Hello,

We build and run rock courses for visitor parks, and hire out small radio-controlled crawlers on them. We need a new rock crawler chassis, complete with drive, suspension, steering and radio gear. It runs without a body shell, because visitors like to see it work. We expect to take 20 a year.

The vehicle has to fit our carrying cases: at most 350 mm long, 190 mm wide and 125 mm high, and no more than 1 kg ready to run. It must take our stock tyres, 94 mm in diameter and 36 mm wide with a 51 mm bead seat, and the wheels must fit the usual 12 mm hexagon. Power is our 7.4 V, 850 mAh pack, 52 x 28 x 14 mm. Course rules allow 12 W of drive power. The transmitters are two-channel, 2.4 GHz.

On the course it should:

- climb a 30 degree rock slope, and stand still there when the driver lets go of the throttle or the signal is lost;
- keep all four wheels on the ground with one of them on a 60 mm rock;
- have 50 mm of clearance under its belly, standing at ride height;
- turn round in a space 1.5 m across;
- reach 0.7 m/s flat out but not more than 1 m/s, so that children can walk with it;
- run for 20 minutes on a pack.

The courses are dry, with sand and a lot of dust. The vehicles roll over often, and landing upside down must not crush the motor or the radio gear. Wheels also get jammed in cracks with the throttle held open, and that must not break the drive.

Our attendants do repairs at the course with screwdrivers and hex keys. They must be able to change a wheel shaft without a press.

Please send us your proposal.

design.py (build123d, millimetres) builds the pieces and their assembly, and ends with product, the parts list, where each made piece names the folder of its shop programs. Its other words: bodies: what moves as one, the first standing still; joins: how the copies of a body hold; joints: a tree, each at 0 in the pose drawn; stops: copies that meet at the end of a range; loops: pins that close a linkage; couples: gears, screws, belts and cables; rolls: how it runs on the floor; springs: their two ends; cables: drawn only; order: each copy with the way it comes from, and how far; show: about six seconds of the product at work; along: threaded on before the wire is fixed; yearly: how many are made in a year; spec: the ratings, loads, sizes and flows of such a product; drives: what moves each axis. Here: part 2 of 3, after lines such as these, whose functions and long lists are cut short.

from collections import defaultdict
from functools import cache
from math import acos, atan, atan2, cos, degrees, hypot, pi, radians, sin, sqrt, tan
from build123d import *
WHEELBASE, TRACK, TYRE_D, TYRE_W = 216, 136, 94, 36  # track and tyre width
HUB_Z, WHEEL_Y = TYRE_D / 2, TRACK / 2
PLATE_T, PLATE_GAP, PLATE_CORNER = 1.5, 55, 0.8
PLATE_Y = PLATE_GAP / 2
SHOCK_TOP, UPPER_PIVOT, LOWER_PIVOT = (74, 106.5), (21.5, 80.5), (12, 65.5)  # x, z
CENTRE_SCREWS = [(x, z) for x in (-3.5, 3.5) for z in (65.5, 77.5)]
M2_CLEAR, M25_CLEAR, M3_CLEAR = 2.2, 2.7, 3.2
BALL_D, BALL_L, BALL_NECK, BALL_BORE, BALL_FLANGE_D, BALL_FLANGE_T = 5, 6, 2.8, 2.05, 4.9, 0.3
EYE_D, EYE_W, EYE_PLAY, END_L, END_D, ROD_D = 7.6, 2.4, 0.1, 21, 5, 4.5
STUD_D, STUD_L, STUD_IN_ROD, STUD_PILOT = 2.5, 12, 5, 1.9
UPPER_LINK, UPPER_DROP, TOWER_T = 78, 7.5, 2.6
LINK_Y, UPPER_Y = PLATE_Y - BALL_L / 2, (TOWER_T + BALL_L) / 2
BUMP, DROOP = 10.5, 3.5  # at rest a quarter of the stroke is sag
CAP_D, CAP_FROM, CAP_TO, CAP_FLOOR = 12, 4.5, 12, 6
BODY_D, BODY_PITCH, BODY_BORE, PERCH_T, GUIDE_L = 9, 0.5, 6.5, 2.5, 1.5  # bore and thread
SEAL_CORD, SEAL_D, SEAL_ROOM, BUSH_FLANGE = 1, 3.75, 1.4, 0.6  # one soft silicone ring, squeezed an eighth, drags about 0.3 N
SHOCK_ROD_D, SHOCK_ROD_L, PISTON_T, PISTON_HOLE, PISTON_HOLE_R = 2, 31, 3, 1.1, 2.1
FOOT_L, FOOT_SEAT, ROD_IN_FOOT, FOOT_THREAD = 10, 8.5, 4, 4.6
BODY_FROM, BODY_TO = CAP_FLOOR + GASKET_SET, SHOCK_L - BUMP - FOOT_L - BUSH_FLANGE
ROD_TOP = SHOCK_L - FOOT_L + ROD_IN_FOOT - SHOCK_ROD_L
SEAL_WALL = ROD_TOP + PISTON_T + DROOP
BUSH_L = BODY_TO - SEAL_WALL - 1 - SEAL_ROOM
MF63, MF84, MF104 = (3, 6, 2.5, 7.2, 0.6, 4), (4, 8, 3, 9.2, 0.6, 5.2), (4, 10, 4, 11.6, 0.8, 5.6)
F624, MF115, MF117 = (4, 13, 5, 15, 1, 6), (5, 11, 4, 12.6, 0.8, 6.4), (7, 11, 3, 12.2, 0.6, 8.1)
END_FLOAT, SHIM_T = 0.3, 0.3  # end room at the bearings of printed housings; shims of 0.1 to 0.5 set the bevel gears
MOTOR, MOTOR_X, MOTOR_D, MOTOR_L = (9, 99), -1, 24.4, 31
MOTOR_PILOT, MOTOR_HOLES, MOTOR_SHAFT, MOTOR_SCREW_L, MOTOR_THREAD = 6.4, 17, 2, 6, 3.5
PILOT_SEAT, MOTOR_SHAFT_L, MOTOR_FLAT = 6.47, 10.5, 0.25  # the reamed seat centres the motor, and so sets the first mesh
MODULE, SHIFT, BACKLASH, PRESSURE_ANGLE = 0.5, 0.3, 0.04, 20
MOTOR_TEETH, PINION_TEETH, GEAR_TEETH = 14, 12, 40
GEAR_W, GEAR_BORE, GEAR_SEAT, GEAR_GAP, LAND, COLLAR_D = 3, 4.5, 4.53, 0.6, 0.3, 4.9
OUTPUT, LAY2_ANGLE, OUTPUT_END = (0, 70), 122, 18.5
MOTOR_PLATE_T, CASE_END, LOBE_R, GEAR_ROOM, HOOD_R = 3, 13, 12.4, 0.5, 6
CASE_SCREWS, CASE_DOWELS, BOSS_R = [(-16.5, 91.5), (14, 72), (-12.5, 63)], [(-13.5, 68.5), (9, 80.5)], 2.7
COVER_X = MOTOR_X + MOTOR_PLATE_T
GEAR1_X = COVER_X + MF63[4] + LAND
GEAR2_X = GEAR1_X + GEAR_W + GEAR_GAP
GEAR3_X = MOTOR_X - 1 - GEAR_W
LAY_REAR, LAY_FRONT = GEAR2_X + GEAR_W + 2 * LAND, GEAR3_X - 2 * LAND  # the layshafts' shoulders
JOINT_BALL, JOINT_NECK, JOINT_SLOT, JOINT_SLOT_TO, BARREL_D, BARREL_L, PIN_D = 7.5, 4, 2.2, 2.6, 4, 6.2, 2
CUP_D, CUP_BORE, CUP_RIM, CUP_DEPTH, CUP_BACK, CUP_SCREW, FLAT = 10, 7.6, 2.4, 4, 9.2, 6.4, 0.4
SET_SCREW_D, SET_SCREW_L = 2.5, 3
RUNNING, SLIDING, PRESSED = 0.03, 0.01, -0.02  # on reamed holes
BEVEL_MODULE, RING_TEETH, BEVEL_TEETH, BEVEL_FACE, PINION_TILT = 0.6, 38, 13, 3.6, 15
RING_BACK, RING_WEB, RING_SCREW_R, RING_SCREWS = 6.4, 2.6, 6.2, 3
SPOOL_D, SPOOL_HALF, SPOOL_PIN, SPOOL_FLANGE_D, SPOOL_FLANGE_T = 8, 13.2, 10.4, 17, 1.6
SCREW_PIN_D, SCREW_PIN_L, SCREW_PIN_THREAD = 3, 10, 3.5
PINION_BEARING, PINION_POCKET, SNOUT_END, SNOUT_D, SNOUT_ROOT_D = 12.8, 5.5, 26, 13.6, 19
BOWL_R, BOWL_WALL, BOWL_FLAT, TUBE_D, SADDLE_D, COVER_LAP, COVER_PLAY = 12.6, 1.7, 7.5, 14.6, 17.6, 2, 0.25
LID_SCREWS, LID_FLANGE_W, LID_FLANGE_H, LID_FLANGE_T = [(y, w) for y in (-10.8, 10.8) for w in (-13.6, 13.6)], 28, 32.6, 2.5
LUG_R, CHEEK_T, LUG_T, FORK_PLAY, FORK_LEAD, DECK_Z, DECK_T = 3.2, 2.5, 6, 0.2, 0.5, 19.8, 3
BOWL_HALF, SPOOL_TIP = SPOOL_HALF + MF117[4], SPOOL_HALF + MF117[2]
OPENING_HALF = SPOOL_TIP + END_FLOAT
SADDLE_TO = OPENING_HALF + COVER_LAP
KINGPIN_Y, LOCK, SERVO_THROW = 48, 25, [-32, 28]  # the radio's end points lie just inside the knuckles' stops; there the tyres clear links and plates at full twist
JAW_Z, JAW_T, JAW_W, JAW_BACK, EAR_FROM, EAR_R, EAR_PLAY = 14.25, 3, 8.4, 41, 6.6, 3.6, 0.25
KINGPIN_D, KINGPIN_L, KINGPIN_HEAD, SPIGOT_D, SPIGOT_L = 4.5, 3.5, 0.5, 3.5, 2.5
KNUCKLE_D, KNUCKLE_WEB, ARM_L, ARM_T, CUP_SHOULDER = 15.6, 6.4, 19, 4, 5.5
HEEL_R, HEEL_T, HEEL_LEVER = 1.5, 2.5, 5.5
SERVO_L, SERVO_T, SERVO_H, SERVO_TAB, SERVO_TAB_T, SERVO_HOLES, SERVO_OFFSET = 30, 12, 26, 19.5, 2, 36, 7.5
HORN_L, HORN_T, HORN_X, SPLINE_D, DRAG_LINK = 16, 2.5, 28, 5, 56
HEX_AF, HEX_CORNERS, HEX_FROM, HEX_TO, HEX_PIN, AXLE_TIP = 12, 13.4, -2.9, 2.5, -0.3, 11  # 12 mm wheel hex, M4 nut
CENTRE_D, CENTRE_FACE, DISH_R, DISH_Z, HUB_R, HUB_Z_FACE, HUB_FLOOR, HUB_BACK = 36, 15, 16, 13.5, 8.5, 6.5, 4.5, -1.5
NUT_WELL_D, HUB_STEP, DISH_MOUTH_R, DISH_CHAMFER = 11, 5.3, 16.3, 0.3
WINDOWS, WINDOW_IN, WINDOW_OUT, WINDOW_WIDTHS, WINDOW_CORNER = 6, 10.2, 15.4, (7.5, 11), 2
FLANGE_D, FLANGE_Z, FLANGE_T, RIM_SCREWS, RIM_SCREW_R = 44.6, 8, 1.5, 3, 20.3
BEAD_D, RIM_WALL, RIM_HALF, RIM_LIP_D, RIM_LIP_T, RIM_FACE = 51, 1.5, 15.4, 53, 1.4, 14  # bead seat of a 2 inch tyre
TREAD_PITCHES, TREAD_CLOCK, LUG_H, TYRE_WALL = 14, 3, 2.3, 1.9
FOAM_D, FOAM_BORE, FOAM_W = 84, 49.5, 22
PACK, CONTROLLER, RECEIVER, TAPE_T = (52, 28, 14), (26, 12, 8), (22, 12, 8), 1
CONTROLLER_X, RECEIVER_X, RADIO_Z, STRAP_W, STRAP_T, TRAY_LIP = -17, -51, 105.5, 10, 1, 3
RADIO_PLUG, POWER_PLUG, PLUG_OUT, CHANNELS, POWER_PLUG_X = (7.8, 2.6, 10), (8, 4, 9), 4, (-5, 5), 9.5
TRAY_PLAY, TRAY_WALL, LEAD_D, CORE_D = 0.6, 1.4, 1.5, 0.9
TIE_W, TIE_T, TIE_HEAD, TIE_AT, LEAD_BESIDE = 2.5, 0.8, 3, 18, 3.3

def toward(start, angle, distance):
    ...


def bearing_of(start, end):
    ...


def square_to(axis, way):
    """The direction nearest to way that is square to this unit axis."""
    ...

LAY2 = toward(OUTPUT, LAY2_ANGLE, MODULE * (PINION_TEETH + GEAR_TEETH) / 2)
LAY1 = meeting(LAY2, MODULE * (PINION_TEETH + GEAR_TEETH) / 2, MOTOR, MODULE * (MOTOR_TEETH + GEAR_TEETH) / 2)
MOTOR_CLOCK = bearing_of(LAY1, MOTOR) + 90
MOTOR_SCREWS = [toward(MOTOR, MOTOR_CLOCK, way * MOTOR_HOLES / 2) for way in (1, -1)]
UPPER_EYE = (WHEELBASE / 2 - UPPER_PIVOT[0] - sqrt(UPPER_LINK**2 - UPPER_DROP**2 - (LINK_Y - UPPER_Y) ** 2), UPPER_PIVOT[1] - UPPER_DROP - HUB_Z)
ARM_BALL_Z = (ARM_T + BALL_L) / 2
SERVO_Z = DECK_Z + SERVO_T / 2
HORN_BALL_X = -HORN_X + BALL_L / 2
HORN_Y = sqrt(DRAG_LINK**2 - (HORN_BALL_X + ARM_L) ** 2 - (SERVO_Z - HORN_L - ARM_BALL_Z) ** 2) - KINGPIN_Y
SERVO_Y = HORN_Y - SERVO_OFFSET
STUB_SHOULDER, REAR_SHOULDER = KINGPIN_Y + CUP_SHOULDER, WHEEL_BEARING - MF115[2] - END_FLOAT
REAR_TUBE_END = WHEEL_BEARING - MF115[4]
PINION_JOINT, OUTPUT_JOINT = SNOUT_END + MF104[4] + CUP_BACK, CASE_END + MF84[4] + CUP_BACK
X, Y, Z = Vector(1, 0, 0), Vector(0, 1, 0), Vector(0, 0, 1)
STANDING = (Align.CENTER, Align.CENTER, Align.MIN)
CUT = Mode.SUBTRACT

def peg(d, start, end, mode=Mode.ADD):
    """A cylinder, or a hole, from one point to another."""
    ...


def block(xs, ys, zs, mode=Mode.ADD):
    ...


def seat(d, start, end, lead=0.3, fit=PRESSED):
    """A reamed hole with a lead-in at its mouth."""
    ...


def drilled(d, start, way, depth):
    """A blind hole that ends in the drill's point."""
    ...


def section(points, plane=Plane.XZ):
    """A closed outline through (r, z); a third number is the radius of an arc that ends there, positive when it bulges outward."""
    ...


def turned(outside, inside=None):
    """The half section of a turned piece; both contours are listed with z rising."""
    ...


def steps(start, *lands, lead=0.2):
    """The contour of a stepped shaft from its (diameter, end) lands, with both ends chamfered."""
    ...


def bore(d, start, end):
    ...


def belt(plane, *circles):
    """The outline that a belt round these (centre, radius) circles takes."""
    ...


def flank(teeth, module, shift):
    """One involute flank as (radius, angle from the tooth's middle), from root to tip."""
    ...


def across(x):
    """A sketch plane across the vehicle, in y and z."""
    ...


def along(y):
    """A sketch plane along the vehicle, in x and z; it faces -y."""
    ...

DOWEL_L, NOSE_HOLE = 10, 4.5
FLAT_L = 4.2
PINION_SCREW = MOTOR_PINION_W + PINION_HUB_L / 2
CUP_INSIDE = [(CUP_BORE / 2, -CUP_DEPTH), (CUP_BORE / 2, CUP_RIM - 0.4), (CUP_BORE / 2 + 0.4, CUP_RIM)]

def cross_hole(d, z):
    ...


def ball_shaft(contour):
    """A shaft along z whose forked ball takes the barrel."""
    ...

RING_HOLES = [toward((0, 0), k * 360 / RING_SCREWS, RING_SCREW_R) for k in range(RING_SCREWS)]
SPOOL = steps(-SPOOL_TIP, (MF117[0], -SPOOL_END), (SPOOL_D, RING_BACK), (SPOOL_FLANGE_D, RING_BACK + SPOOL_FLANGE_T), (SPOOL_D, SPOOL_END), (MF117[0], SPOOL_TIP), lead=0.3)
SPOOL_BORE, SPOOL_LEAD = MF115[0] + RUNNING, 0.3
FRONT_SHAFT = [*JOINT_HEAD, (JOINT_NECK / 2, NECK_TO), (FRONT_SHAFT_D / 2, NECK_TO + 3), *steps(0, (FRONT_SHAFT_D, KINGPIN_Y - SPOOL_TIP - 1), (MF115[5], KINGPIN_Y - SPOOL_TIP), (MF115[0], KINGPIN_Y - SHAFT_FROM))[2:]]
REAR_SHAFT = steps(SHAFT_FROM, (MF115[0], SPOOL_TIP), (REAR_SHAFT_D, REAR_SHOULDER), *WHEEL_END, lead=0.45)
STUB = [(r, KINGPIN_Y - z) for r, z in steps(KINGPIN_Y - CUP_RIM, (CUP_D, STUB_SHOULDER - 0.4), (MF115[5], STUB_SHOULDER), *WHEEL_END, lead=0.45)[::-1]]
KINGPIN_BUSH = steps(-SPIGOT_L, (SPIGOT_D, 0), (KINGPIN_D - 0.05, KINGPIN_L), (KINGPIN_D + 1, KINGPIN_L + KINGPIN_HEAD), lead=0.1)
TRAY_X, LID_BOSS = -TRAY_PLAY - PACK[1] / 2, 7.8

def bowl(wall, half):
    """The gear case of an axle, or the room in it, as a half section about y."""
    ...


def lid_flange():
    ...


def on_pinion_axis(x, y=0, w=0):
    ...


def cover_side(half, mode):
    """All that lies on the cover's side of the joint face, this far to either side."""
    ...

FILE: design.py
@cache
def make_axle_cover():
    """It clamps the spool's bearings in their half seats, and its saddles lap over the tubes."""
    with BuildPart() as cover:
        revolve(bowl(BOWL_WALL, BOWL_HALF + 1.2), Axis.Y)
        peg(SADDLE_D, (0, -SADDLE_TO, 0), (0, SADDLE_TO, 0))
        extrude(lid_flange(), -LID_FLANGE_T)
        cover_side(SADDLE_TO + COVER_PLAY, Mode.INTERSECT)
        revolve(bowl(0, BOWL_HALF), Axis.Y, mode=CUT)
        for side in (-1, 1):
            peg(MF117[1] + PRESSED, (0, 0, 0), (0, side * SADDLE_TO, 0), CUT)
            peg(TUBE_D, (0, side * (OPENING_HALF - COVER_PLAY), 0), (0, side * SADDLE_TO, 0), CUT)
        for y, w in LID_SCREWS:
            peg(2.4, on_pinion_axis(0, y, w), on_pinion_axis(-LID_FLANGE_T, y, w), CUT)
            peg(4.6, on_pinion_axis(-LID_FLANGE_T, y, w), on_pinion_axis(-BOWL_R, y, w), CUT)
    return cover.part


@cache
def make_spool():
    """It carries its shims and bearings on its own journals; screw pins hold the half shafts in its bore."""
    with BuildPart() as spool:
        revolve(turned(SPOOL), Axis.Z)
        for way in (-1, 1):
            seat(SPOOL_BORE, (0, 0, way * SPOOL_TIP), (0, 0, 0), SPOOL_LEAD, fit=0)
        for at in RING_HOLES:
            peg(2.1, (*at, RING_BACK), (*at, RING_BACK + SPOOL_FLANGE_T), CUT)
        for way in (-1, 1):
            cross_hole(PIN_D + RUNNING, way * SPOOL_PIN)
            peg(SCREW_PIN_D, (0, 0, way * SPOOL_PIN), (-SPOOL_D, 0, way * SPOOL_PIN), CUT)
    return spool.part


@cache
def make_front_half_shaft():
    with BuildPart() as shaft:
        add(ball_shaft(FRONT_SHAFT))
        cross_hole(PIN_D + RUNNING, KINGPIN_Y - SPOOL_PIN)
    return shaft.part


@cache
def make_rear_half_shaft():
    with BuildPart() as shaft:
        revolve(turned(REAR_SHAFT), Axis.Z)
        cross_hole(PIN_D + RUNNING, SPOOL_PIN)
        cross_hole(PIN_D + RUNNING, WHEEL_Y + HEX_PIN)
    return shaft.part


@cache
def make_stub_axle():
    """Its cup, on the kingpin's axis, opens toward +z."""
    with BuildPart() as stub:
        revolve(turned(STUB, [(0, STUB[0][1]), (0, -CUP_DEPTH), *CUP_INSIDE]), Axis.Z)
        cross_hole(PIN_D + RUNNING, 0)
        cross_hole(PIN_D + RUNNING, KINGPIN_Y - WHEEL_Y - HEX_PIN)
    return stub.part


KNUCKLE_HUB = (STUB_SHOULDER + END_FLOAT + MF115[4] - KINGPIN_Y, REAR_TUBE_END - KINGPIN_Y)
EAR_TOP, SPIGOT_HOLE = JAW_Z - EAR_PLAY, SPIGOT_L + 0.6


@cache
def make_knuckle():
    """The kingpin's axis is z and the wheel lies toward +y; turned over, it serves the other side. At full lock its heels meet the back of the fork."""
    inner, outer = KNUCKLE_HUB
    web, heel = inner + KNUCKLE_WEB / 2, Vector(HEEL_LEVER, JAW_BACK - KINGPIN_Y + HEEL_R).rotate(Axis.Z, LOCK)
    with BuildPart() as knuckle:
        extrude(belt(along(web), ((0, 0), KNUCKLE_D / 2), ((0, EAR_TOP - EAR_R), EAR_R), ((0, EAR_R - EAR_TOP), EAR_R)), KNUCKLE_WEB / 2, both=True)
        peg(KNUCKLE_D, (0, web, 0), (0, outer, 0))
        for way in (-1, 1):
            extrude(belt(Plane.XY.offset(way * (EAR_FROM + EAR_TOP) / 2), ((0, 0), EAR_R), ((0, inner + 1), EAR_R + 0.2)), (EAR_TOP - EAR_FROM) / 2, both=True)
            extrude(belt(Plane.XY.offset(way * (EAR_FROM + HEEL_T / 2)), ((heel.X, heel.Y), HEEL_R), ((-heel.X, heel.Y), HEEL_R), ((0, 1), EAR_R - 0.6)), HEEL_T / 2, both=True)
            drilled(SPIGOT_D + PRESSED, (0, 0, way * EAR_TOP), (0, 0, -way), SPIGOT_HOLE)
            seat(SPIGOT_D, (0, 0, way * EAR_TOP), (0, 0, way * (EAR_TOP - SPIGOT_L)), 0.2)
        extrude(belt(Plane.XY, ((-ARM_L, 0), 2.8), ((-KNUCKLE_D / 2 - 1, web), 3.1)), ARM_T / 2, both=True)
        peg(MF115[3] + 0.6, (0, inner, 0), (0, inner - 1.2, 0), CUT)
        for y, other in (KNUCKLE_HUB, KNUCKLE_HUB[::-1]):
            seat(MF115[1], (0, y, 0), (0, other, 0))
        peg(1.6, (0, 0, -JAW_Z), (0, 0, JAW_Z), CUT)
        peg(M2_CLEAR, (-ARM_L, 0, -ARM_T), (-ARM_L, 0, ARM_T), CUT)
    return knuckle.part


@cache
def make_kingpin_bush():
    """Its spigot is let into the knuckle and takes the side load; the screw only keeps it in."""
    with BuildPart() as bush:
        revolve(turned(KINGPIN_BUSH, bore(BALL_BORE, -SPIGOT_L, KINGPIN_L + KINGPIN_HEAD)), Axis.Z)
    return bush.part


# ---------------------------------------------------------------- Wheels
WHEEL_HEX = steps(HEX_FROM, (MF115[5], HEX_FROM + 0.5), (HEX_CORNERS, HEX_TO), lead=0.15)
CENTRE_OUTSIDE = [(HUB_R, HUB_BACK), (HUB_R + 0.3, HUB_BACK + 0.3), (HUB_R + 0.3, HUB_FLOOR - 0.5), (DISH_R - 2.2, FLANGE_Z - FLANGE_T), (FLANGE_D / 2, FLANGE_Z - FLANGE_T), (FLANGE_D / 2, FLANGE_Z),
                  (CENTRE_D / 2, FLANGE_Z), (CENTRE_D / 2, CENTRE_FACE - 0.6), (CENTRE_D / 2 - 0.6, CENTRE_FACE)]
CENTRE_INSIDE = [*bore(4.1, HUB_BACK, HUB_FLOOR), *bore(NUT_WELL_D, HUB_FLOOR, HUB_STEP), (HUB_R - 1, HUB_STEP), (HUB_R - 1, HUB_Z_FACE), (HUB_R, HUB_Z_FACE), (DISH_R, DISH_Z),
                 (DISH_MOUTH_R, CENTRE_FACE - DISH_CHAMFER), (DISH_MOUTH_R + DISH_CHAMFER, CENTRE_FACE)]
RIM_HOLES = [toward((0, 0), 180 / WINDOWS + k * 360 / RIM_SCREWS, RIM_SCREW_R) for k in range(RIM_SCREWS)]
HEX_PLAY, HEX_POCKET_CORNER = 0.1, 1.05


@cache
def make_wheel_hex():
    with BuildPart() as hexagon:
        revolve(turned(WHEEL_HEX, bore(MF115[0] + RUNNING, HEX_FROM, HEX_TO)), Axis.Z)
        with BuildSketch():
            RegularPolygon(HEX_AF / 2, 6, major_radius=False, rotation=30)
        extrude(amount=HEX_AF, both=True, mode=Mode.INTERSECT)
        cross_hole(PIN_D + RUNNING, HEX_PIN)
    return hexagon.part


def window_outline():
    with BuildSketch() as window:
        Polygon((WINDOW_IN, -WINDOW_WIDTHS[0] / 2), (WINDOW_OUT + 1, -WINDOW_WIDTHS[1] / 2), (WINDOW_OUT + 1, WINDOW_WIDTHS[1] / 2), (WINDOW_IN, WINDOW_WIDTHS[0] / 2), align=None)
        Circle(WINDOW_OUT, mode=Mode.INTERSECT)
        fillet(window.vertices(), WINDOW_CORNER)
    return window.sketch


def hex_pocket_outline():
    with BuildSketch() as pocket:
        RegularPolygon((HEX_AF + HEX_PLAY) / 2, 6, major_radius=False, rotation=30)
        fillet(pocket.vertices(), HEX_POCKET_CORNER)
    return pocket.sketch


@cache
def make_wheel_centre():
    with BuildPart() as centre:
        revolve(turned(CENTRE_OUTSIDE, CENTRE_INSIDE), Axis.Z)
        window = window_outline()
        with BuildSketch():
            with PolarLocations(0, WINDOWS):
                add(window)
        extrude(amount=CENTRE_FACE, mode=CUT)
        extrude(hex_pocket_outline().moved(Location((0, 0, HEX_TO))), HUB_BACK - HEX_TO, mode=CUT)
        for at in RIM_HOLES:
            peg(M2_CLEAR, (*at, FLANGE_Z - FLANGE_T), (*at, FLANGE_Z), CUT)
    return centre.part


@cache
def make_rim():
    bead, lip, inside, face = BEAD_D / 2, RIM_LIP_D / 2, BEAD_D / 2 - RIM_WALL, CENTRE_D / 2 + 0.2
    with BuildPart() as rim:
        revolve(section([(inside, -RIM_HALF), (lip, -RIM_HALF), (lip, RIM_LIP_T - RIM_HALF), (bead, RIM_LIP_T - RIM_HALF), (bead, RIM_HALF - RIM_LIP_T), (lip, RIM_HALF - RIM_LIP_T), (lip, RIM_HALF),
                         (inside + 1, RIM_HALF), (inside, RIM_FACE), (face, RIM_FACE), (face, FLANGE_Z + 0.4), (face + 0.4, FLANGE_Z), (inside, FLANGE_Z)]), Axis.Z)
        for at in RIM_HOLES:
            peg(1.6, (*at, FLANGE_Z), (*at, RIM_FACE - 1), CUT)
        peg(2, (0, 0, 0), (lip, 0, 0), CUT)  # vent
    return rim.part


CROWN, SIDEWALL, BEAD_Z = TYRE_D / 2 - LUG_H, TYRE_W / 2 - 0.8, RIM_HALF - RIM_LIP_T
# Half sections from the bead to the crown: r, z and the radius that rounds that corner.
TYRE_SKIN = [(BEAD_D / 2, BEAD_Z, 0), (RIM_LIP_D / 2 + 0.1, BEAD_Z, 0), (RIM_LIP_D / 2 + 0.1, SIDEWALL - 0.3, 0.9), (29, SIDEWALL - 0.5, 0), (35, SIDEWALL + 0.2, 25), (CROWN - 1.2, SIDEWALL - 1.5, 4.5), (CROWN, 4, 40)]
TYRE_ROOM = [(BEAD_D / 2, BEAD_Z - 2.6, 0), (28.2, BEAD_Z - 2.4, 1.5), (29.2, SIDEWALL - 0.5 - TYRE_WALL, 1.5), (35, SIDEWALL + 0.2 - TYRE_WALL, 20), (CROWN - 1.1 - TYRE_WALL, SIDEWALL - 1.2 - TYRE_WALL, 3), (CROWN - TYRE_WALL, 4, 40)]
TREAD_FORM = [(39.5, SIDEWALL - 1.6, 0), (40.2, TYRE_W / 2, 0.6), (TYRE_D / 2 - 1.2, TYRE_W / 2 - 0.6, 4.5), (TYRE_D / 2, 4, 40)]
# Lugs of one half of the tread, laid flat: along the tread, and across it from the middle.
BLOCK = [(-6.2, 0.6), (0.2, 0.6), (3, 5.5), (3, 12), (-3, 12), (-3, 8.5), (-6.2, 3.6)]
BLOCK_HOLLOW = [(-4.2, 1.9), (-1, 1.9), (1.3, 6), (1.3, 9.5), (-1.3, 9.5), (-1.3, 7.9), (-4.2, 3.3)]
SHOULDER_LUG = [(-3, 13.4), (3, 13.4), (3, 19), (-3, 19)]
BAR = [(-3.6, 0.6), (0.4, 0.6), (1.2, 3.6), (1.2, 11), (-1.2, 11), (-1.2, 4.2), (-3.6, 2.4)]
SIDE_BITER = [(-2.5, 14.5), (2.5, 14.5), (2.5, 19), (-2.5, 19)]


def tyre_section(half):
    points = [(r, -z, radius) for r, z, radius in half] + half[::-1]
    with BuildSketch(Plane.XZ) as outline:
        Polygon(*[p[:2] for p in points], align=None)
        for r, z, radius in points:
            if radius:
                fillet(outline.vertices().sort_by_distance((r, z, 0))[0], radius)
    return outline.sketch


@cache
def tread_pitch(side):
    """One pitch of one half of the tread: a hollow block with its shoulder lug, then a narrow bar."""
    def lay(angle, points):
        return section([(u, side * v) for u, v in points], Plane.YZ.rotated((0, 0, angle)))

    step = 180 / TREAD_PITCHES
    with BuildPart() as lugs:
        extrude(lay(step, SIDE_BITER), CROWN, dir=(*toward((0, 0), step, 1), 0))
        Cylinder(CROWN - 2, 2 * TYRE_W, mode=Mode.INTERSECT)
        for angle, points in ((0, BLOCK), (0, SHOULDER_LUG), (step, BAR)):
            extrude(lay(angle, points), TYRE_D / 2 + 1, dir=(*toward((0, 0), angle, 1), 0))
        extrude(lay(0, BLOCK_HOLLOW), TYRE_D / 2 + 1, dir=(1, 0, 0), mode=CUT)
        revolve(tyre_section(TREAD_FORM), Axis.Z, mode=Mode.INTERSECT)
    return lugs.part


@cache
def tyre_form():
    """The tyre's outside, solid."""
    with BuildPart() as form:
        revolve(tyre_section(TYRE_SKIN), Axis.Z)
        for side, stagger in ((1, 0), (-1, 180 / TREAD_PITCHES)):
            with PolarLocations(0, TREAD_PITCHES, start_angle=stagger + TREAD_CLOCK):
                add(tread_pitch(side))
    return form.part


@cache
def make_tyre():
    with BuildPart() as tyre:
        add(tyre_form())
        revolve(tyre_section(TYRE_ROOM), Axis.Z, mode=CUT)
    return tyre.part


@cache
def make_tyre_foam():
    with BuildPart() as foam:
        revolve(turned(bore(FOAM_D, 0, FOAM_W), bore(FOAM_BORE, 0, FOAM_W)), Axis.Z)
    return foam.part


# ---------------------------------------------------------------- Bought parts
PAN_HEADS = {2: (4, 1.6), 2.5: (5, 2.1), 3: (5.6, 2.4)}
TAPPING_HEADS = {2: (3.8, 1.66), 2.2: (4.2, 1.83), 2.5: (4.8, 2.07)}


@cache
def make_screw(d, length, tapping=False):
    """A pan head with a cross recess."""
    head, height = (TAPPING_HEADS if tapping else PAN_HEADS)[d]
    point = [(0.1 * d, -length), (d / 2, 0.8 * d - length)] if tapping else [(0.38 * d, -length), (d / 2, 0.12 * d - length)]
    with BuildPart() as screw:
        revolve(turned([*point, (d / 2, 0), (head / 2, 0), (head / 2, 0.45 * height), (0.3 * head, height, 0.3 * head)]), Axis.Z)
        for turn in (0, 90):
            extrude(section([(-0.27 * head, height), (0, 0.2 * height), (0.27 * head, height)], Plane.XZ.rotated((0, 0, turn))), 0.06 * head, both=True, mode=CUT)
    return screw.part


def hex_socket(af, top, depth):
    with BuildSketch(Plane.XY.offset(top)) as socket:
        RegularPolygon(af / 2, 6, major_radius=False)
    extrude(socket.sketch, -depth, mode=CUT)


@cache
def make_motor_screw():
    with BuildPart() as screw:
        revolve(turned(steps(-MOTOR_SCREW_L, (2.5, 0), (4.5, 2.5))), Axis.Z)
        hex_socket(2, 2.5, 1.3)
    return screw.part


@cache
def make_stud():
    with BuildPart() as stud:
        revolve(turned([(STUD_D / 2 - 0.3, -STUD_L), (STUD_D / 2, 0.3 - STUD_L), (STUD_D / 2, 0)]), Axis.Z)
    return stud.part


@cache
def make_screw_pin():
    """A set screw with a long plain point; the shoulder between them is z = 0."""
    with BuildPart() as pin:
        revolve(turned(steps(SCREW_PIN_THREAD - SCREW_PIN_L, (PIN_D, 0), (SCREW_PIN_D, SCREW_PIN_THREAD))), Axis.Z)
        hex_socket(1.5, SCREW_PIN_THREAD, 2)
    return pin.part


@cache
def make_set_screw(d, key, length=SET_SCREW_L):
    with BuildPart() as screw:
        revolve(turned([(0.38 * d, -length), (d / 2, 0.12 * d - length), (d / 2, 0)]), Axis.Z)
        hex_socket(key, 0, 1.2)
    return screw.part


@cache
def make_locknut(d, af, body, height):
    with BuildPart() as nut:
        with BuildSketch():
            RegularPolygon(af / 2, 6, major_radius=False)
        extrude(amount=body)
        revolve(turned([(0.47 * af, body), (0.47 * af, height - 0.4), (0.4 * af, height)]), Axis.Z)
        peg(d, (0, 0, 0), (0, 0, height), CUT)
    return nut.part


@cache
def make_washer():
    with BuildPart() as washer:
        revolve(turned(bore(9, 0, 0.8), bore(4.3, 0, 0.8)), Axis.Z)
    return washer.part


@cache
def make_shim(d):
    with BuildPart() as shim:
        revolve(turned(bore(d + 2, 0, SHIM_T), bore(d + 0.05, 0, SHIM_T)), Axis.Z)
    return shim.part


@cache
def make_pin(length):
    with BuildPart() as pin:
        revolve(turned(steps(0, (PIN_D, length))), Axis.Z)
    return pin.part


@cache
def make_o_ring():
    with BuildPart() as ring:
        Torus((SHOCK_ROD_D + SEAL_CORD) / 2, SEAL_CORD / 2)
    return ring.part


@cache
def make_inner_ring(size):
    with BuildPart() as ring:
        revolve(turned(bore(size[5], 0, size[2]), bore(size[0], 0, size[2])), Axis.Z)
    return ring.part


@cache
def make_outer_ring(size):
    """With its sunk shields; the flange stands on z = 0."""
    _, outside, width, flange, flange_w, inner = size
    with BuildPart() as ring:
        revolve(turned([*bore(flange, 0, flange_w), *bore(outside, flange_w, width)], [*bore(outside - 1, 0, 0.2), *bore(inner + 0.1, 0.2, width - 0.2), *bore(outside - 1, width - 0.2, width)]), Axis.Z)
    return ring.part


def bevel_gear(teeth, mate, shift, back):
    """Straight bevel teeth with their apex at the origin, on a body whose contour behind the teeth is back."""
    delta = atan(teeth / mate)
    cone = BEVEL_MODULE * teeth / 2 / sin(delta)
    virtual, toe = teeth / cos(delta), 1 - BEVEL_FACE / cone
    pitch, side = BEVEL_MODULE * virtual / 2, flank(virtual, BEVEL_MODULE, shift)

    def on_back_cone(height, scale=1):
        return scale * (cone * sin(delta) + height * cos(delta)), scale * (cone * cos(delta) - height * sin(delta))

    def gap(scale):
        half = [(r * cos(radians(180 / virtual - angle)) - pitch, r * sin(radians(180 / virtual - angle))) for r, angle in side]
        half.append((half[-1][0] + 0.2, half[-1][1] + 0.05))
        corners = half + [(height, -y) for height, y in half[::-1]]
        return Face(Wire.make_polygon([(on_back_cone(height, scale)[0], y * scale, on_back_cone(height, scale)[1]) for height, y in corners]))

    root, tip = side[0][0] - pitch - 0.2, side[-1][0] - pitch
    with BuildPart() as gap_cutter:
        loft([gap(toe - 0.05), gap(1.05)], ruled=True)
    with BuildPart() as gear:
        revolve(section([on_back_cone(root, toe), on_back_cone(tip, toe), on_back_cone(tip), on_back_cone(root), *back]), Axis.Z)
        with PolarLocations(0, teeth):
            add(gap_cutter.part, mode=CUT)
    return gear.part


@cache
def make_ring_gear():
    web = RING_BACK - RING_WEB
    with BuildPart() as gear:
        add(bevel_gear(RING_TEETH, BEVEL_TEETH, -SHIFT, [(11, RING_BACK), (SPOOL_D / 2 + 0.02, RING_BACK), (SPOOL_D / 2 + 0.02, web), (7.5, web)]))
        for at in RING_HOLES:
            peg(2, (*at, web), (*at, RING_BACK), CUT)
    return gear.part


PINION_END = PINION_JOINT - CUP_DEPTH - 0.2


@cache
def make_bevel_pinion():
    shoulder, shaft, back = MF104[5] / 2, F624[0] / 2, PINION_BEARING - SHIM_T
    with BuildPart() as pinion:
        add(bevel_gear(BEVEL_TEETH, RING_TEETH, SHIFT, [(shoulder, 12), (shoulder, back), (shaft, back), (shaft, PINION_END - 0.2), (shaft - 0.2, PINION_END), (0, PINION_END), (0, 8.2)]))
        block((-3, 3), (FLAT - shaft, -3), (PINION_END - FLAT_L, PINION_END), CUT)
    return pinion.part


MOTOR_TERMINAL_R = 9


@cache
def make_motor_can():
    """The mounting face is z = 0."""
    r = MOTOR_D / 2
    with BuildPart() as can:
        revolve(turned([(3.2, -MOTOR_L - 1.5), (3.2, -MOTOR_L), (r - 0.8, -MOTOR_L), (r - 0.4, 1.6 - MOTOR_L), (r, 1.6 - MOTOR_L), (r, -0.8), (r - 0.8, 0, 0.8), (MOTOR_PILOT / 2, 0), (MOTOR_PILOT / 2, 1.8)]), Axis.Z)
        peg(MOTOR_SHAFT + 0.06, (0, 0, 2 - MOTOR_L), (0, 0, 2), CUT)
        for way in (-1, 1):
            peg(2.5, (way * MOTOR_HOLES / 2, 0, 0), (way * MOTOR_HOLES / 2, 0, -MOTOR_THREAD), CUT)
            block((-1, 1), (way * MOTOR_TERMINAL_R - 0.2, way * MOTOR_TERMINAL_R + 0.2), (-MOTOR_L - 3, -MOTOR_L))
    return can.part


@cache
def make_motor_shaft():
    with BuildPart() as shaft:
        revolve(turned(steps(2.1 - MOTOR_L, (MOTOR_SHAFT, MOTOR_SHAFT_L))), Axis.Z)
        block((MOTOR_FLAT - MOTOR_SHAFT / 2, -MOTOR_SHAFT), (-MOTOR_SHAFT, MOTOR_SHAFT), (MOTOR_SHAFT_L - FLAT_L, MOTOR_SHAFT_L), CUT)
    return shaft.part


@cache
def make_servo_case():
    """Its back is z = 0 and its output stands on the z axis."""
    with BuildPart() as case:
        with BuildSketch():
            with Locations((SERVO_OFFSET, 0)):
                RectangleRounded(SERVO_L, SERVO_T, 1)
        extrude(amount=SERVO_H)
        with BuildSketch(Plane.XY.offset(SERVO_TAB)):
            with Locations((SERVO_OFFSET, 0)):
                RectangleRounded(SERVO_HOLES + 5, SERVO_T - 1, 1.5)
                with GridLocations(SERVO_HOLES, 0, 2, 1):
                    Circle(1.2, mode=CUT)
        extrude(amount=SERVO_TAB_T)
        peg(9, (0, 0, SERVO_H), (0, 0, SERVO_H + 0.6))
        peg(SPLINE_D + 0.06, (0, 0, SERVO_H - 4), (0, 0, HORN_X), CUT)
    return case.part


@cache
def make_servo_output():
    with BuildPart() as spline:
        revolve(turned(steps(SERVO_H - 3.9, (SPLINE_D, HORN_X + HORN_T - 1.2))), Axis.Z)
        peg(2, (0, 0, HORN_X + HORN_T), (0, 0, SERVO_H - 1.5), CUT)
    return spline.part


@cache
def make_servo_horn():
    with BuildPart() as horn:
        extrude(belt(Plane.XY.offset(HORN_X), ((0, 0), 4), ((0, -HORN_L), 2.6)), HORN_T)
        peg(8, (0, 0, HORN_X), (0, 0, SERVO_H + 0.9))
        peg(SPLINE_D, (0, 0, SERVO_H), (0, 0, HORN_X + HORN_T - 1.2), CUT)
        for y in (0, -HORN_L):
            peg(2.1, (0, y, SERVO_H), (0, y, HORN_X + HORN_T), CUT)
    return horn.part


def plug_outline(size, plane):
    """Two corners are cut off, so that it goes in one way only."""
    with BuildSketch(plane) as outline:
        Rectangle(*size[:2])
        chamfer(outline.vertices().group_by(Axis.Y)[-1], 0.6)
    return outline.sketch


@cache
def make_plug(size):
    """The socket's mouth is z = 0."""
    with BuildPart() as plug:
        extrude(plug_outline((size[0] + 0.04, size[1] + 0.04), Plane.XY.offset(PLUG_OUT)), -size[2])
    return plug.part


RADIO_SOCKETS = [Plane((x, RECEIVER[1], 0), (-1, 0, 0), (0, 1, 0)) for x in CHANNELS]
POWER_SOCKET = Plane((POWER_PLUG_X, 0, PACK[2]), (0, 1, 0), (0, 0, 1))


@cache
def make_radio_unit(size):
    """A cased unit; its taped face is y = 0."""
    length, depth, height = size
    with BuildPart() as unit:
        block((-length / 2, length / 2), (0, depth), (-height / 2, height / 2))
        fillet(unit.edges().filter_by(Axis.Y), 0.8)
        if size == CONTROLLER:
            block((-2, 2), (3, 5), (height / 2, height / 2 + 1))  # power switch
        else:
            for socket in RADIO_SOCKETS:
                extrude(plug_outline(RADIO_PLUG, socket), PLUG_OUT - RADIO_PLUG[2], mode=CUT)
    return unit.part


@cache
def make_foam_tape():
    with BuildPart() as tape:
        block((-RECEIVER[0] / 2 + 1, RECEIVER[0] / 2 - 1), (0, TAPE_T), (-RECEIVER[2] / 2, RECEIVER[2] / 2))
    return tape.part


@cache
def make_pack():
    with BuildPart() as pack:
        Box(PACK[1], PACK[0], PACK[2], align=STANDING)
        fillet(pack.edges().filter_by(Axis.Y), 2)
        extrude(plug_outline(POWER_PLUG, POWER_SOCKET), PLUG_OUT - POWER_PLUG[2], mode=CUT)
    return pack.part


@cache
def make_strap():
    with BuildPart() as strap:
        with BuildSketch(Plane.YZ):
            with Locations((0, (PACK[2] - DECK_T) / 2)):
                RectangleRounded(PACK[0] + 2 * STRAP_T, PACK[2] + DECK_T + 2 * STRAP_T, STRAP_T)
                Rectangle(PACK[0], PACK[2] + DECK_T, mode=CUT)
        extrude(amount=STRAP_W / 2, both=True)
    return strap.part


@cache
def make_cable_tie():
    """Round a rod end, whose axis is z, and the leads that lie toward +x of it."""
    held = [((0, 0), END_D / 2), *(((LEAD_BESIDE, way * 0.8), LEAD_D / 2 + 0.1) for way in (-1, 1))]
    with BuildPart() as tie:
        extrude(belt(Plane.XY, *((centre, r + TIE_T) for centre, r in held)), TIE_W / 2, both=True)
        with Locations((LEAD_BESIDE + LEAD_D / 2 + TIE_T / 2 + TIE_HEAD / 2, 0)):
            Box(TIE_HEAD, TIE_HEAD, TIE_W + 1)
        extrude(belt(Plane.XY, *held), TIE_W, both=True, mode=CUT)
    return tie.part


# ================================================================ Layout
PLACES, BODIES = defaultdict(list), defaultdict(list, frame=[])
JOINS, JOINTS, LOOPS, COUPLES, STOPS, SPRINGS, TYRES, ORDER = ([] for _ in range(8))
AT_REST = {f"{end} {hand} shock": 0 for end in ("front", "rear") for hand in ("left", "right")}
AXLES = {"front": Plane((-WHEELBASE / 2, 0, HUB_Z), X, Z), "rear": Plane((WHEELBASE / 2, 0, HUB_Z), -X, Z)}


def at(origin, z, x=None):
    return (Plane(origin, x, z) if x else Plane(origin, z_dir=z)).location


def z_of(place):
    return place.z_axis.direction


def fit(piece, place, body):
    """Adds a copy to a body, and gives its name."""
    PLACES[piece].append(place)
    BODIES[body].append(f"{piece}-{len(PLACES[piece])}")
    return BODIES[body][-1]


def put(copies, way=None, travel=None, **more):
    step = {"put": [copies] if isinstance(copies, str) else list(copies), **more}
    return {**step, "from": list(way.normalized()), "travel": travel} if way else step


def group(name, *work):
    """A sub-assembly that is built on the bench."""
    ORDER.append({"group": name, "steps": list(work)})
    return "@" + name


def joint(name, kind, on, moves, point, axis, **more):
    JOINTS.append({"name": name, "type": kind, "on": on, "moves": moves, "at": list(point), "axis": list(axis), **more})


def loop(a, b, point, axis, half):
    """A pin that closes a loop bears at both of its ends."""
    LOOPS.extend({"between": [a, b], "at": list(point + axis * half * way), "axis": list(axis)} for way in (-1, 1))


def closing_ball(body, other, point, axis):
    """The ball in the far eye of a link or shock; gives the ball's body."""
    joint(f"{body} eye", "ball", body, f"{body} ball", point, axis)
    loop(f"{body} ball", other, point, axis, BALL_D / 2)
    return f"{body} ball"


def screw(piece, head, out, body):
    """A screw whose head bears at this point, and the step that drives it."""
    return put(fit(piece, at(head, out), body), out, float(piece.rpartition("x")[2]) + 1)


def locknut(face, out, body, way=None):
    """way: where it comes from, if a spanner brings it in from the side before its screw."""
    return put(fit("Locknut M2", at(face, out), body), way or out, 30)


def ball_bearing(size, flange, into, housing, fixed, turning):
    """A bearing in its housing, where its flange and the shaft's shoulder, cup or hex keep it: the outer ring's name, then the inner ring's."""
    rings = [fit(f"Bearing {size} {ring}", at(flange, into), body) for ring, body in (("outer", fixed), ("inner", turning))]
    if housing:
        press(housing, rings[0])
    return rings


def press(shaft, *others):
    JOINS.extend([other, shaft, "press"] for other in others)


def push(host, *others):
    press(host, *others)


def link(name, rod, ends):
    """A rod with its studs, rod ends and balls; ends: twice the ball's centre, its screw's axis and its body."""
    way = (ends[1][0] - ends[0][0]).normalized()
    work = [put(fit(rod, at(ends[0][0] + way * END_L, way), name))]
    for (centre, axis, body), inward in zip(ends, (way, -way)):
        eye_axis = square_to(inward, axis)
        stud = fit("Link stud", at(centre + inward * (END_L + STUD_IN_ROD - STUD_L), -inward), name)
        end, ball = fit("Rod end", at(centre, eye_axis, inward), name), fit("Pivot ball", at(centre, axis), body)
        JOINS.append([ball, end, "snap"])
        work += [put(stud, -inward, STUD_L), put(end, -inward, STUD_L), put(ball, eye_axis, BALL_L + 2)]
    return group(name, *work)


def universal_joint(name, cup, ball_end, place, cup_way):
    """The barrel and pin in the ball of the shaft at place, and the steps that close the joint."""
    pin_way, barrel_way, pin_l = place.x_axis.direction, place.y_axis.direction, CUP_D
    barrel = fit("Joint barrel", at(place.position, barrel_way, pin_way), name)
    pin = fit("Pin 2x10", at(place.position - pin_way * pin_l / 2, pin_way), name)
    press(barrel, pin)
    return group(name, put(ball_end), put(barrel, barrel_way, JOINT_BALL + 1), put(cup, cup_way, CUP_D), put(pin, pin_way, pin_l + 1))


def drive_cup(place, body):
    """The cup, and the step that tightens its set screw on the shaft's flat."""
    down = -place.y_axis.direction
    top = place.position - z_of(place) * CUP_SCREW + down * (MF84[0] / 2 - FLAT + SET_SCREW_L)
    return fit("Drive cup", place, body), put(fit("Set screw M2.5x3", at(top, down), body), down, 5)

def gearbox():
    def on(axis, x=0, clock=0):
        return at((x, *axis), X, (0, *toward((0, 0), clock, 1)))

    def driver(axis, other, x=0):
        return on(axis, x, bearing_of(axis, other))

    def driven(axis, other, x):
        return on(axis, x, bearing_of(axis, other) + 180 / GEAR_TEETH)

    case, cover = fit("Gear case", Location(), "frame"), fit("Gear cover", Location(), "frame")
    plate = fit("Motor plate", across(MOTOR_X).location, "frame")
    motor = [fit("Motor", on(MOTOR, MOTOR_X, MOTOR_CLOCK), "frame"), fit("Motor shaft", driver(MOTOR, LAY1, MOTOR_X), "rotor")]
    pinion_place = driver(MOTOR, LAY1, GEAR1_X - LAND)
    pinion, grub_way = fit("Motor pinion", pinion_place, "rotor"), -pinion_place.x_axis.direction
    grub = fit("Set screw M2x3", at(pinion_place.position + X * PINION_SCREW + grub_way * (MOTOR_SHAFT / 2 - MOTOR_FLAT + SET_SCREW_L), grub_way), "rotor")
    first, second = fit("First layshaft", driver(LAY1, LAY2), "first layshaft"), fit("Second layshaft", driver(LAY2, OUTPUT), "second layshaft")
    output = fit("Output shaft", on(OUTPUT), "output")
    gears = [fit("Spur gear", driven(*where), body) for *where, body in ((LAY1, MOTOR, GEAR1_X, "first layshaft"), (LAY2, LAY1, GEAR2_X, "second layshaft"), (OUTPUT, LAY2, GEAR3_X, "output"))]
    front = [ball_bearing("3x6", (GEAR1_X - LAND, *LAY1), -X, plate, "frame", "first layshaft"), ball_bearing("3x6", (LAY_FRONT, *LAY2), -X, case, "frame", "second layshaft"),
             ball_bearing("4x8", (-CASE_END - MF84[4], *OUTPUT), X, case, "frame", "output")]
    rear = [ball_bearing("3x6", (LAY_REAR, *LAY1), X, None, "frame", "first layshaft"), ball_bearing("3x6", (LAY_REAR, *LAY2), X, None, "frame", "second layshaft"),  # shut in by the cover
            ball_bearing("4x8", (CASE_END + MF84[4], *OUTPUT), -X, cover, "frame", "output")]
    dowels = [fit("Pin 2x10", on(place, MOTOR_X + (MOTOR_PLATE_T - DOWEL_L) / 2), "frame") for place in CASE_DOWELS]
    press(plate, *dowels)
    for shaft, gear, a, b in zip((first, second, output), gears, front, rear):
        press(shaft, gear)
        push(shaft, a[1], b[1])
    for name, body, axis in (("motor", "rotor", MOTOR), ("first layshaft",) * 2 + (LAY1,), ("second layshaft",) * 2 + (LAY2,), ("drive", "output", OUTPUT)):
        joint(name, "hinge", "frame", body, (0, *axis), X, **({"after": {**AT_REST, "steering": 0}} if name == "drive" else {}))
    for follows, drive, teeth, pair in (("second layshaft", "drive", PINION_TEETH, (second, gears[2])), ("first layshaft", "second layshaft", PINION_TEETH, (first, gears[1])), ("motor", "first layshaft", MOTOR_TEETH, (pinion, gears[0]))):
        COUPLES.append({"follows": follows, "drive": drive, "ratio": -GEAR_TEETH / teeth, "between": list(pair)})
    # The gears and the layshafts' rear bearings are pressed on at the bench; the two layshafts then go into the plate together, in mesh, while an anvil reaches the back of its bearing.
    layshafts = group("layshafts", put(group("first layshaft", put(first), put(gears[0], -X, 7), put(rear[0], X, 4))),
                      put(group("second layshaft", put(second), put(gears[1], X, 8), put(rear[1], X, 4)), Vector(0, *LAY2) - Vector(0, *LAY1), 12))
    plate_unit = group("motor plate", put(plate), put(dowels, X, DOWEL_L), put(front[0], X, 4), put(layshafts, X, 28))
    return [put(case), put(front[1], X, 16), put(front[2], -X, 4), put(group("output", put(output), put(gears[2], -X, 18)), X, 28), put(plate_unit, X, 28),
            put(motor, -X, 28), *(screw("Motor screw M2.5x6", (COVER_X, *place), X, "frame") for place in MOTOR_SCREWS), put(pinion, X, 12), put(grub, grub_way, 5),
            put(group("gear cover", put(cover), put(rear[2], X, 4)), X, 18),
            *(screw("Tapping screw 2x20", (CASE_END, *place), X, "frame") for place in CASE_SCREWS)]


def side_plates():
    near, far = (fit("Side plate", along(y).location, "frame") for y in (-PLATE_Y, PLATE_Y + PLATE_T))
    radio = []
    for piece, x in (("Speed controller", CONTROLLER_X), ("Receiver", RECEIVER_X)):
        tape, unit = fit("Foam tape", Pos(x, -PLATE_Y, RADIO_Z), "frame"), fit(piece, Pos(x, TAPE_T - PLATE_Y, RADIO_Z), "frame")
        JOINS.extend([[tape, near, "glue"], [unit, tape, "glue"]])
        radio += [put(tape, Y, 5), put(unit, Y, 5)]
    plugs = [fit("Radio plug", PLACES["Receiver"][0] * socket.location, "frame") for socket in RADIO_SOCKETS]
    push(unit, *plugs)
    radio.append(put(plugs, Y, RADIO_PLUG[2]))
    work = []
    for side, plate in ((-1, group("left plate", put(near), *radio)), (1, far)):
        work += [put(plate, Y * side, 30), *(screw("Tapping screw 2.5x8", (x, side * (PLATE_Y + PLATE_T), z), Y * side, "frame") for x, z in CENTRE_SCREWS)]
    return work


def shock(name, axle, top, foot, out, foot_way):
    """out: the way from the shock to its side plate; foot_way: the axis of the foot's screw."""
    down = (foot - top).normalized()
    place, barrel, rod = at(top, down, out.cross(down)), f"{name} body", f"{name} rod"

    def station(s):
        return place * Pos(0, 0, s)

    body, cap, gasket = fit("Shock body", place, barrel), fit("Shock cap", place, barrel), fit("Cap gasket", station(CAP_FLOOR), barrel)
    seal = fit("O-ring", station(SEAL_WALL + 1 + SEAL_ROOM / 2), barrel)
    bush, spring = fit("Guide bush", station(BODY_TO - BUSH_L), barrel), fit("Spring", station(CAP_TO + PERCH_T), rod)
    shaft, piston, eye = fit("Shock rod", station(ROD_TOP), rod), fit("Piston", station(ROD_TOP), rod), fit("Shock foot", at(foot, -down, foot_way.cross(down)), rod)
    eye_way = square_to(down, out)
    socket = fit("Ball socket", at(top, eye_way), barrel)
    press(body, bush)
    press(cap, socket)
    joint(f"{name} top", "ball", "frame", barrel, top, out)
    joint(name, "slide", barrel, rod, top, -down, range=[-DROOP, BUMP], lifted=True)
    balls = fit("Shock ball", at(top, out), "frame"), fit("Pivot ball", at(foot, foot_way), closing_ball(rod, axle, foot, foot_way))
    JOINS.extend([[balls[0], socket, "snap"], [balls[1], eye, "snap"]])
    STOPS.extend([{"joint": name, "at": -DROOP, "between": [piston, body]}, {"joint": name, "at": BUMP, "between": [eye, bush]}])
    SPRINGS.append({"copy": spring, "from": [barrel, list(top + down * (CAP_TO + PERCH_T))], "to": [rod, list(foot - down * FOOT_SEAT)]})
    plunger = group(f"{name} plunger", put(shaft), put(piston, -down, 5))
    top_eye = group(f"{name} socket", put(socket), put(balls[0], eye_way, 8))
    foot_eye = group(f"{name} foot", put(eye), put(balls[1], square_to(down, foot_way), 10))
    return group(name, put(body), put(seal, down, 10), put(bush, down, 8), put(plunger, -down, 45), put(gasket, -down, 4), put(cap, -down, 8),
                 put(spring, down, 40), put(foot_eye, down, 8), put(top_eye, -eye_way, 12))


def wheel(name, hub, out, clock, body):
    """The steps that fit the hex and, straight after it, the wheel; clock is the way of the cross pin, which the wheel's socket shuts in."""
    place, pin_place = at(hub, out, clock), at(hub + out * HEX_PIN - clock * HEX_AF / 2, clock)
    hexagon, pin = fit("Wheel hex", place, body), fit("Pin 2x12", pin_place, body)
    rim, centre = fit("Rim", place, body), fit("Wheel centre", place, body)
    screws = [screw("Tapping screw 2x6", (place * Pos(*hole, FLANGE_Z - FLANGE_T)).position, -out, body) for hole in RIM_HOLES]
    tread = at(hub, Y, Z) * Rot(0, 0, -4 - (name == "rear left") * 180 / TREAD_PITCHES)
    tyre, foam = fit("Tyre", tread, body), fit("Tyre foam", tread * Pos(0, 0, -FOAM_W / 2), body)
    JOINS.append([tyre, rim, "glue"])
    TYRES.append(tyre)
    unit = group(f"{name} wheel", put(rim), put(centre, -out, 38), *screws, put(group(f"{name} tyre", put(tyre), put(foam, out, 36)), out, 42))
    washer, nut = fit("Washer M4", at(hub + out * HUB_FLOOR, out), body), fit("Locknut M4", at(hub + out * (HUB_FLOOR + 0.8), out), body)
    return [put(hexagon, out, 16), put(pin, clock, HEX_AF + 1), put(unit, out, 34), put(washer, out, 18), put(nut, out, 18)]


def side_name(way):
    return "left" if way.Y < 0 else "right"


def steering(frame, housing):
    """The front axle's knuckles, servo and rods: the steps for each side, then those for the rest."""
    point, axle, knuckles = frame.from_local_coords, "front axle", {}
    for side in (-1, 1):
        out, name = Y * side, side_name(Y * side)
        body, kingpin = f"{name} knuckle", point((0, side * KINGPIN_Y, 0))
        knuckle = fit("Knuckle", at(kingpin, Z * side, X), body)
        rings = [ball_bearing("5x11", kingpin + out * y, way, knuckle, body, f"{name} stub") for y, way in ((KNUCKLE_HUB[0] - MF115[4], out), (KNUCKLE_HUB[1] + MF115[4], -out))]
        work = [put(group(body, put(knuckle), put(rings[0], -out, 14), put(rings[1], out, 5)), out, 34)]
        for way in (Z, -Z):
            foot = kingpin + way * EAR_TOP
            work += [put(fit("Kingpin bush", at(foot, way), body), way, 8), screw("Tapping screw 2x12", foot + way * (KINGPIN_L + KINGPIN_HEAD), way, body)]
        knuckles[side] = work, [ring[1] for ring in rings]
    joint("steering", "hinge", axle, "left knuckle", point((0, -KINGPIN_Y, 0)), Z, range=[-LOCK, LOCK])
    STOPS.extend({"joint": "steering", "at": way * LOCK, "between": [BODIES["left knuckle"][0], housing]} for way in (-1, 1))
    joint("right kingpin", "hinge", axle, "right knuckle", point((0, KINGPIN_Y, 0)), Z)
    servo = at(point((0, HORN_Y, SERVO_Z)), -X, -Y)
    unit, horn = [fit("Servo", servo, axle), fit("Servo output", servo, "horn")], fit("Servo horn", servo, "horn")
    push(unit[1], horn)
    joint("servo", "hinge", axle, "horn", servo.position, X, range=SERVO_THROW, after={**AT_REST, "drive": 0})
    left, right, drag, crank = (point(p) for p in ((-ARM_L, -KINGPIN_Y, -ARM_BALL_Z), (-ARM_L, KINGPIN_Y, -ARM_BALL_Z), (-ARM_L, -KINGPIN_Y, ARM_BALL_Z), (HORN_BALL_X, HORN_Y, SERVO_Z - HORN_L)))
    rods = []
    for name, rod, lever, start, axis, end in (("tie rod", "Tie rod", "right knuckle", right, Z, left), ("drag link", "Drag rod", "horn", crank, X, drag)):
        joint(name, "ball", lever, name, start, axis)
        rods.append(link(name, rod, ((start, axis, lever), (end, Z, closing_ball(name, "left knuckle", end, Z)))))
    half = BALL_L / 2
    return knuckles, [
        put(unit, -X, 30), *(screw("Tapping screw 2.2x8", point((-SERVO_TAB - SERVO_TAB_T, SERVO_Y + side * SERVO_HOLES / 2, SERVO_Z)), -X, axle) for side in (-1, 1)),
        put(rods[0], -X, 20), put(rods[1], -X, 20), screw("Screw M2x20", drag + Z * half, Z, "left knuckle"), screw("Screw M2x14", right + Z * (half + ARM_T), Z, "right knuckle"),
        locknut(left - Z * half, -Z, "left knuckle"), locknut(right - Z * half, -Z, "right knuckle"),
        put(horn, -X, 6), screw("Screw M2x5", servo.position - X * (HORN_X + HORN_T), -X, "horn"), screw("Screw M2x12", crank - X * (half + HORN_T), -X, "horn"),
        put(fit("Locknut M2", at(crank + X * half, X), "horn"), path=[list(X * 3.7), list(Y * 12), list(X * -20)])]


def pack(frame, housing):
    # The pack lies in a tray on the rear axle, under a strap
    place = frame.location * Pos(TRAY_X, 0, DECK_Z)
    cells, strap = fit("Pack", place, "rear axle"), fit("Strap", place, "rear axle")
    plug = fit("Power plug", place * POWER_SOCKET.location, "rear axle")
    JOINS.extend([[strap, housing, "tie"], [strap, cells, "tie"]])
    push(cells, plug)
    return [put(cells, Z, 8), put(strap, in_place="tied"), put(plug, Z, POWER_PLUG[2])]


def on_upper_link(end, distance):
    """A place on a left upper link, this far from the plate's pivot: z runs toward the axle, x toward the vehicle's middle."""
    side = -AXLES[end].y_dir.Y
    pivot, eye = (AXLES[end].from_local_coords(p) for p in ((WHEELBASE / 2 - UPPER_PIVOT[0], side * LINK_Y, UPPER_PIVOT[1] - HUB_Z), (UPPER_EYE[0], side * UPPER_Y, UPPER_EYE[1])))
    way = (eye - pivot).normalized()
    return Plane(pivot + way * distance, square_to(way, Y), way)


def cable_tie(end, distance):
    # It holds the leads to a rod end
    body = f"{end} left upper link"
    rod_ends = [copy for copy in BODIES[body] if copy.startswith("Rod end")]
    tie = fit("Cable tie", on_upper_link(end, distance).location, body)
    JOINS.append([tie, rod_ends[distance > UPPER_LINK / 2], "tie"])
    return put(tie, in_place="tied")
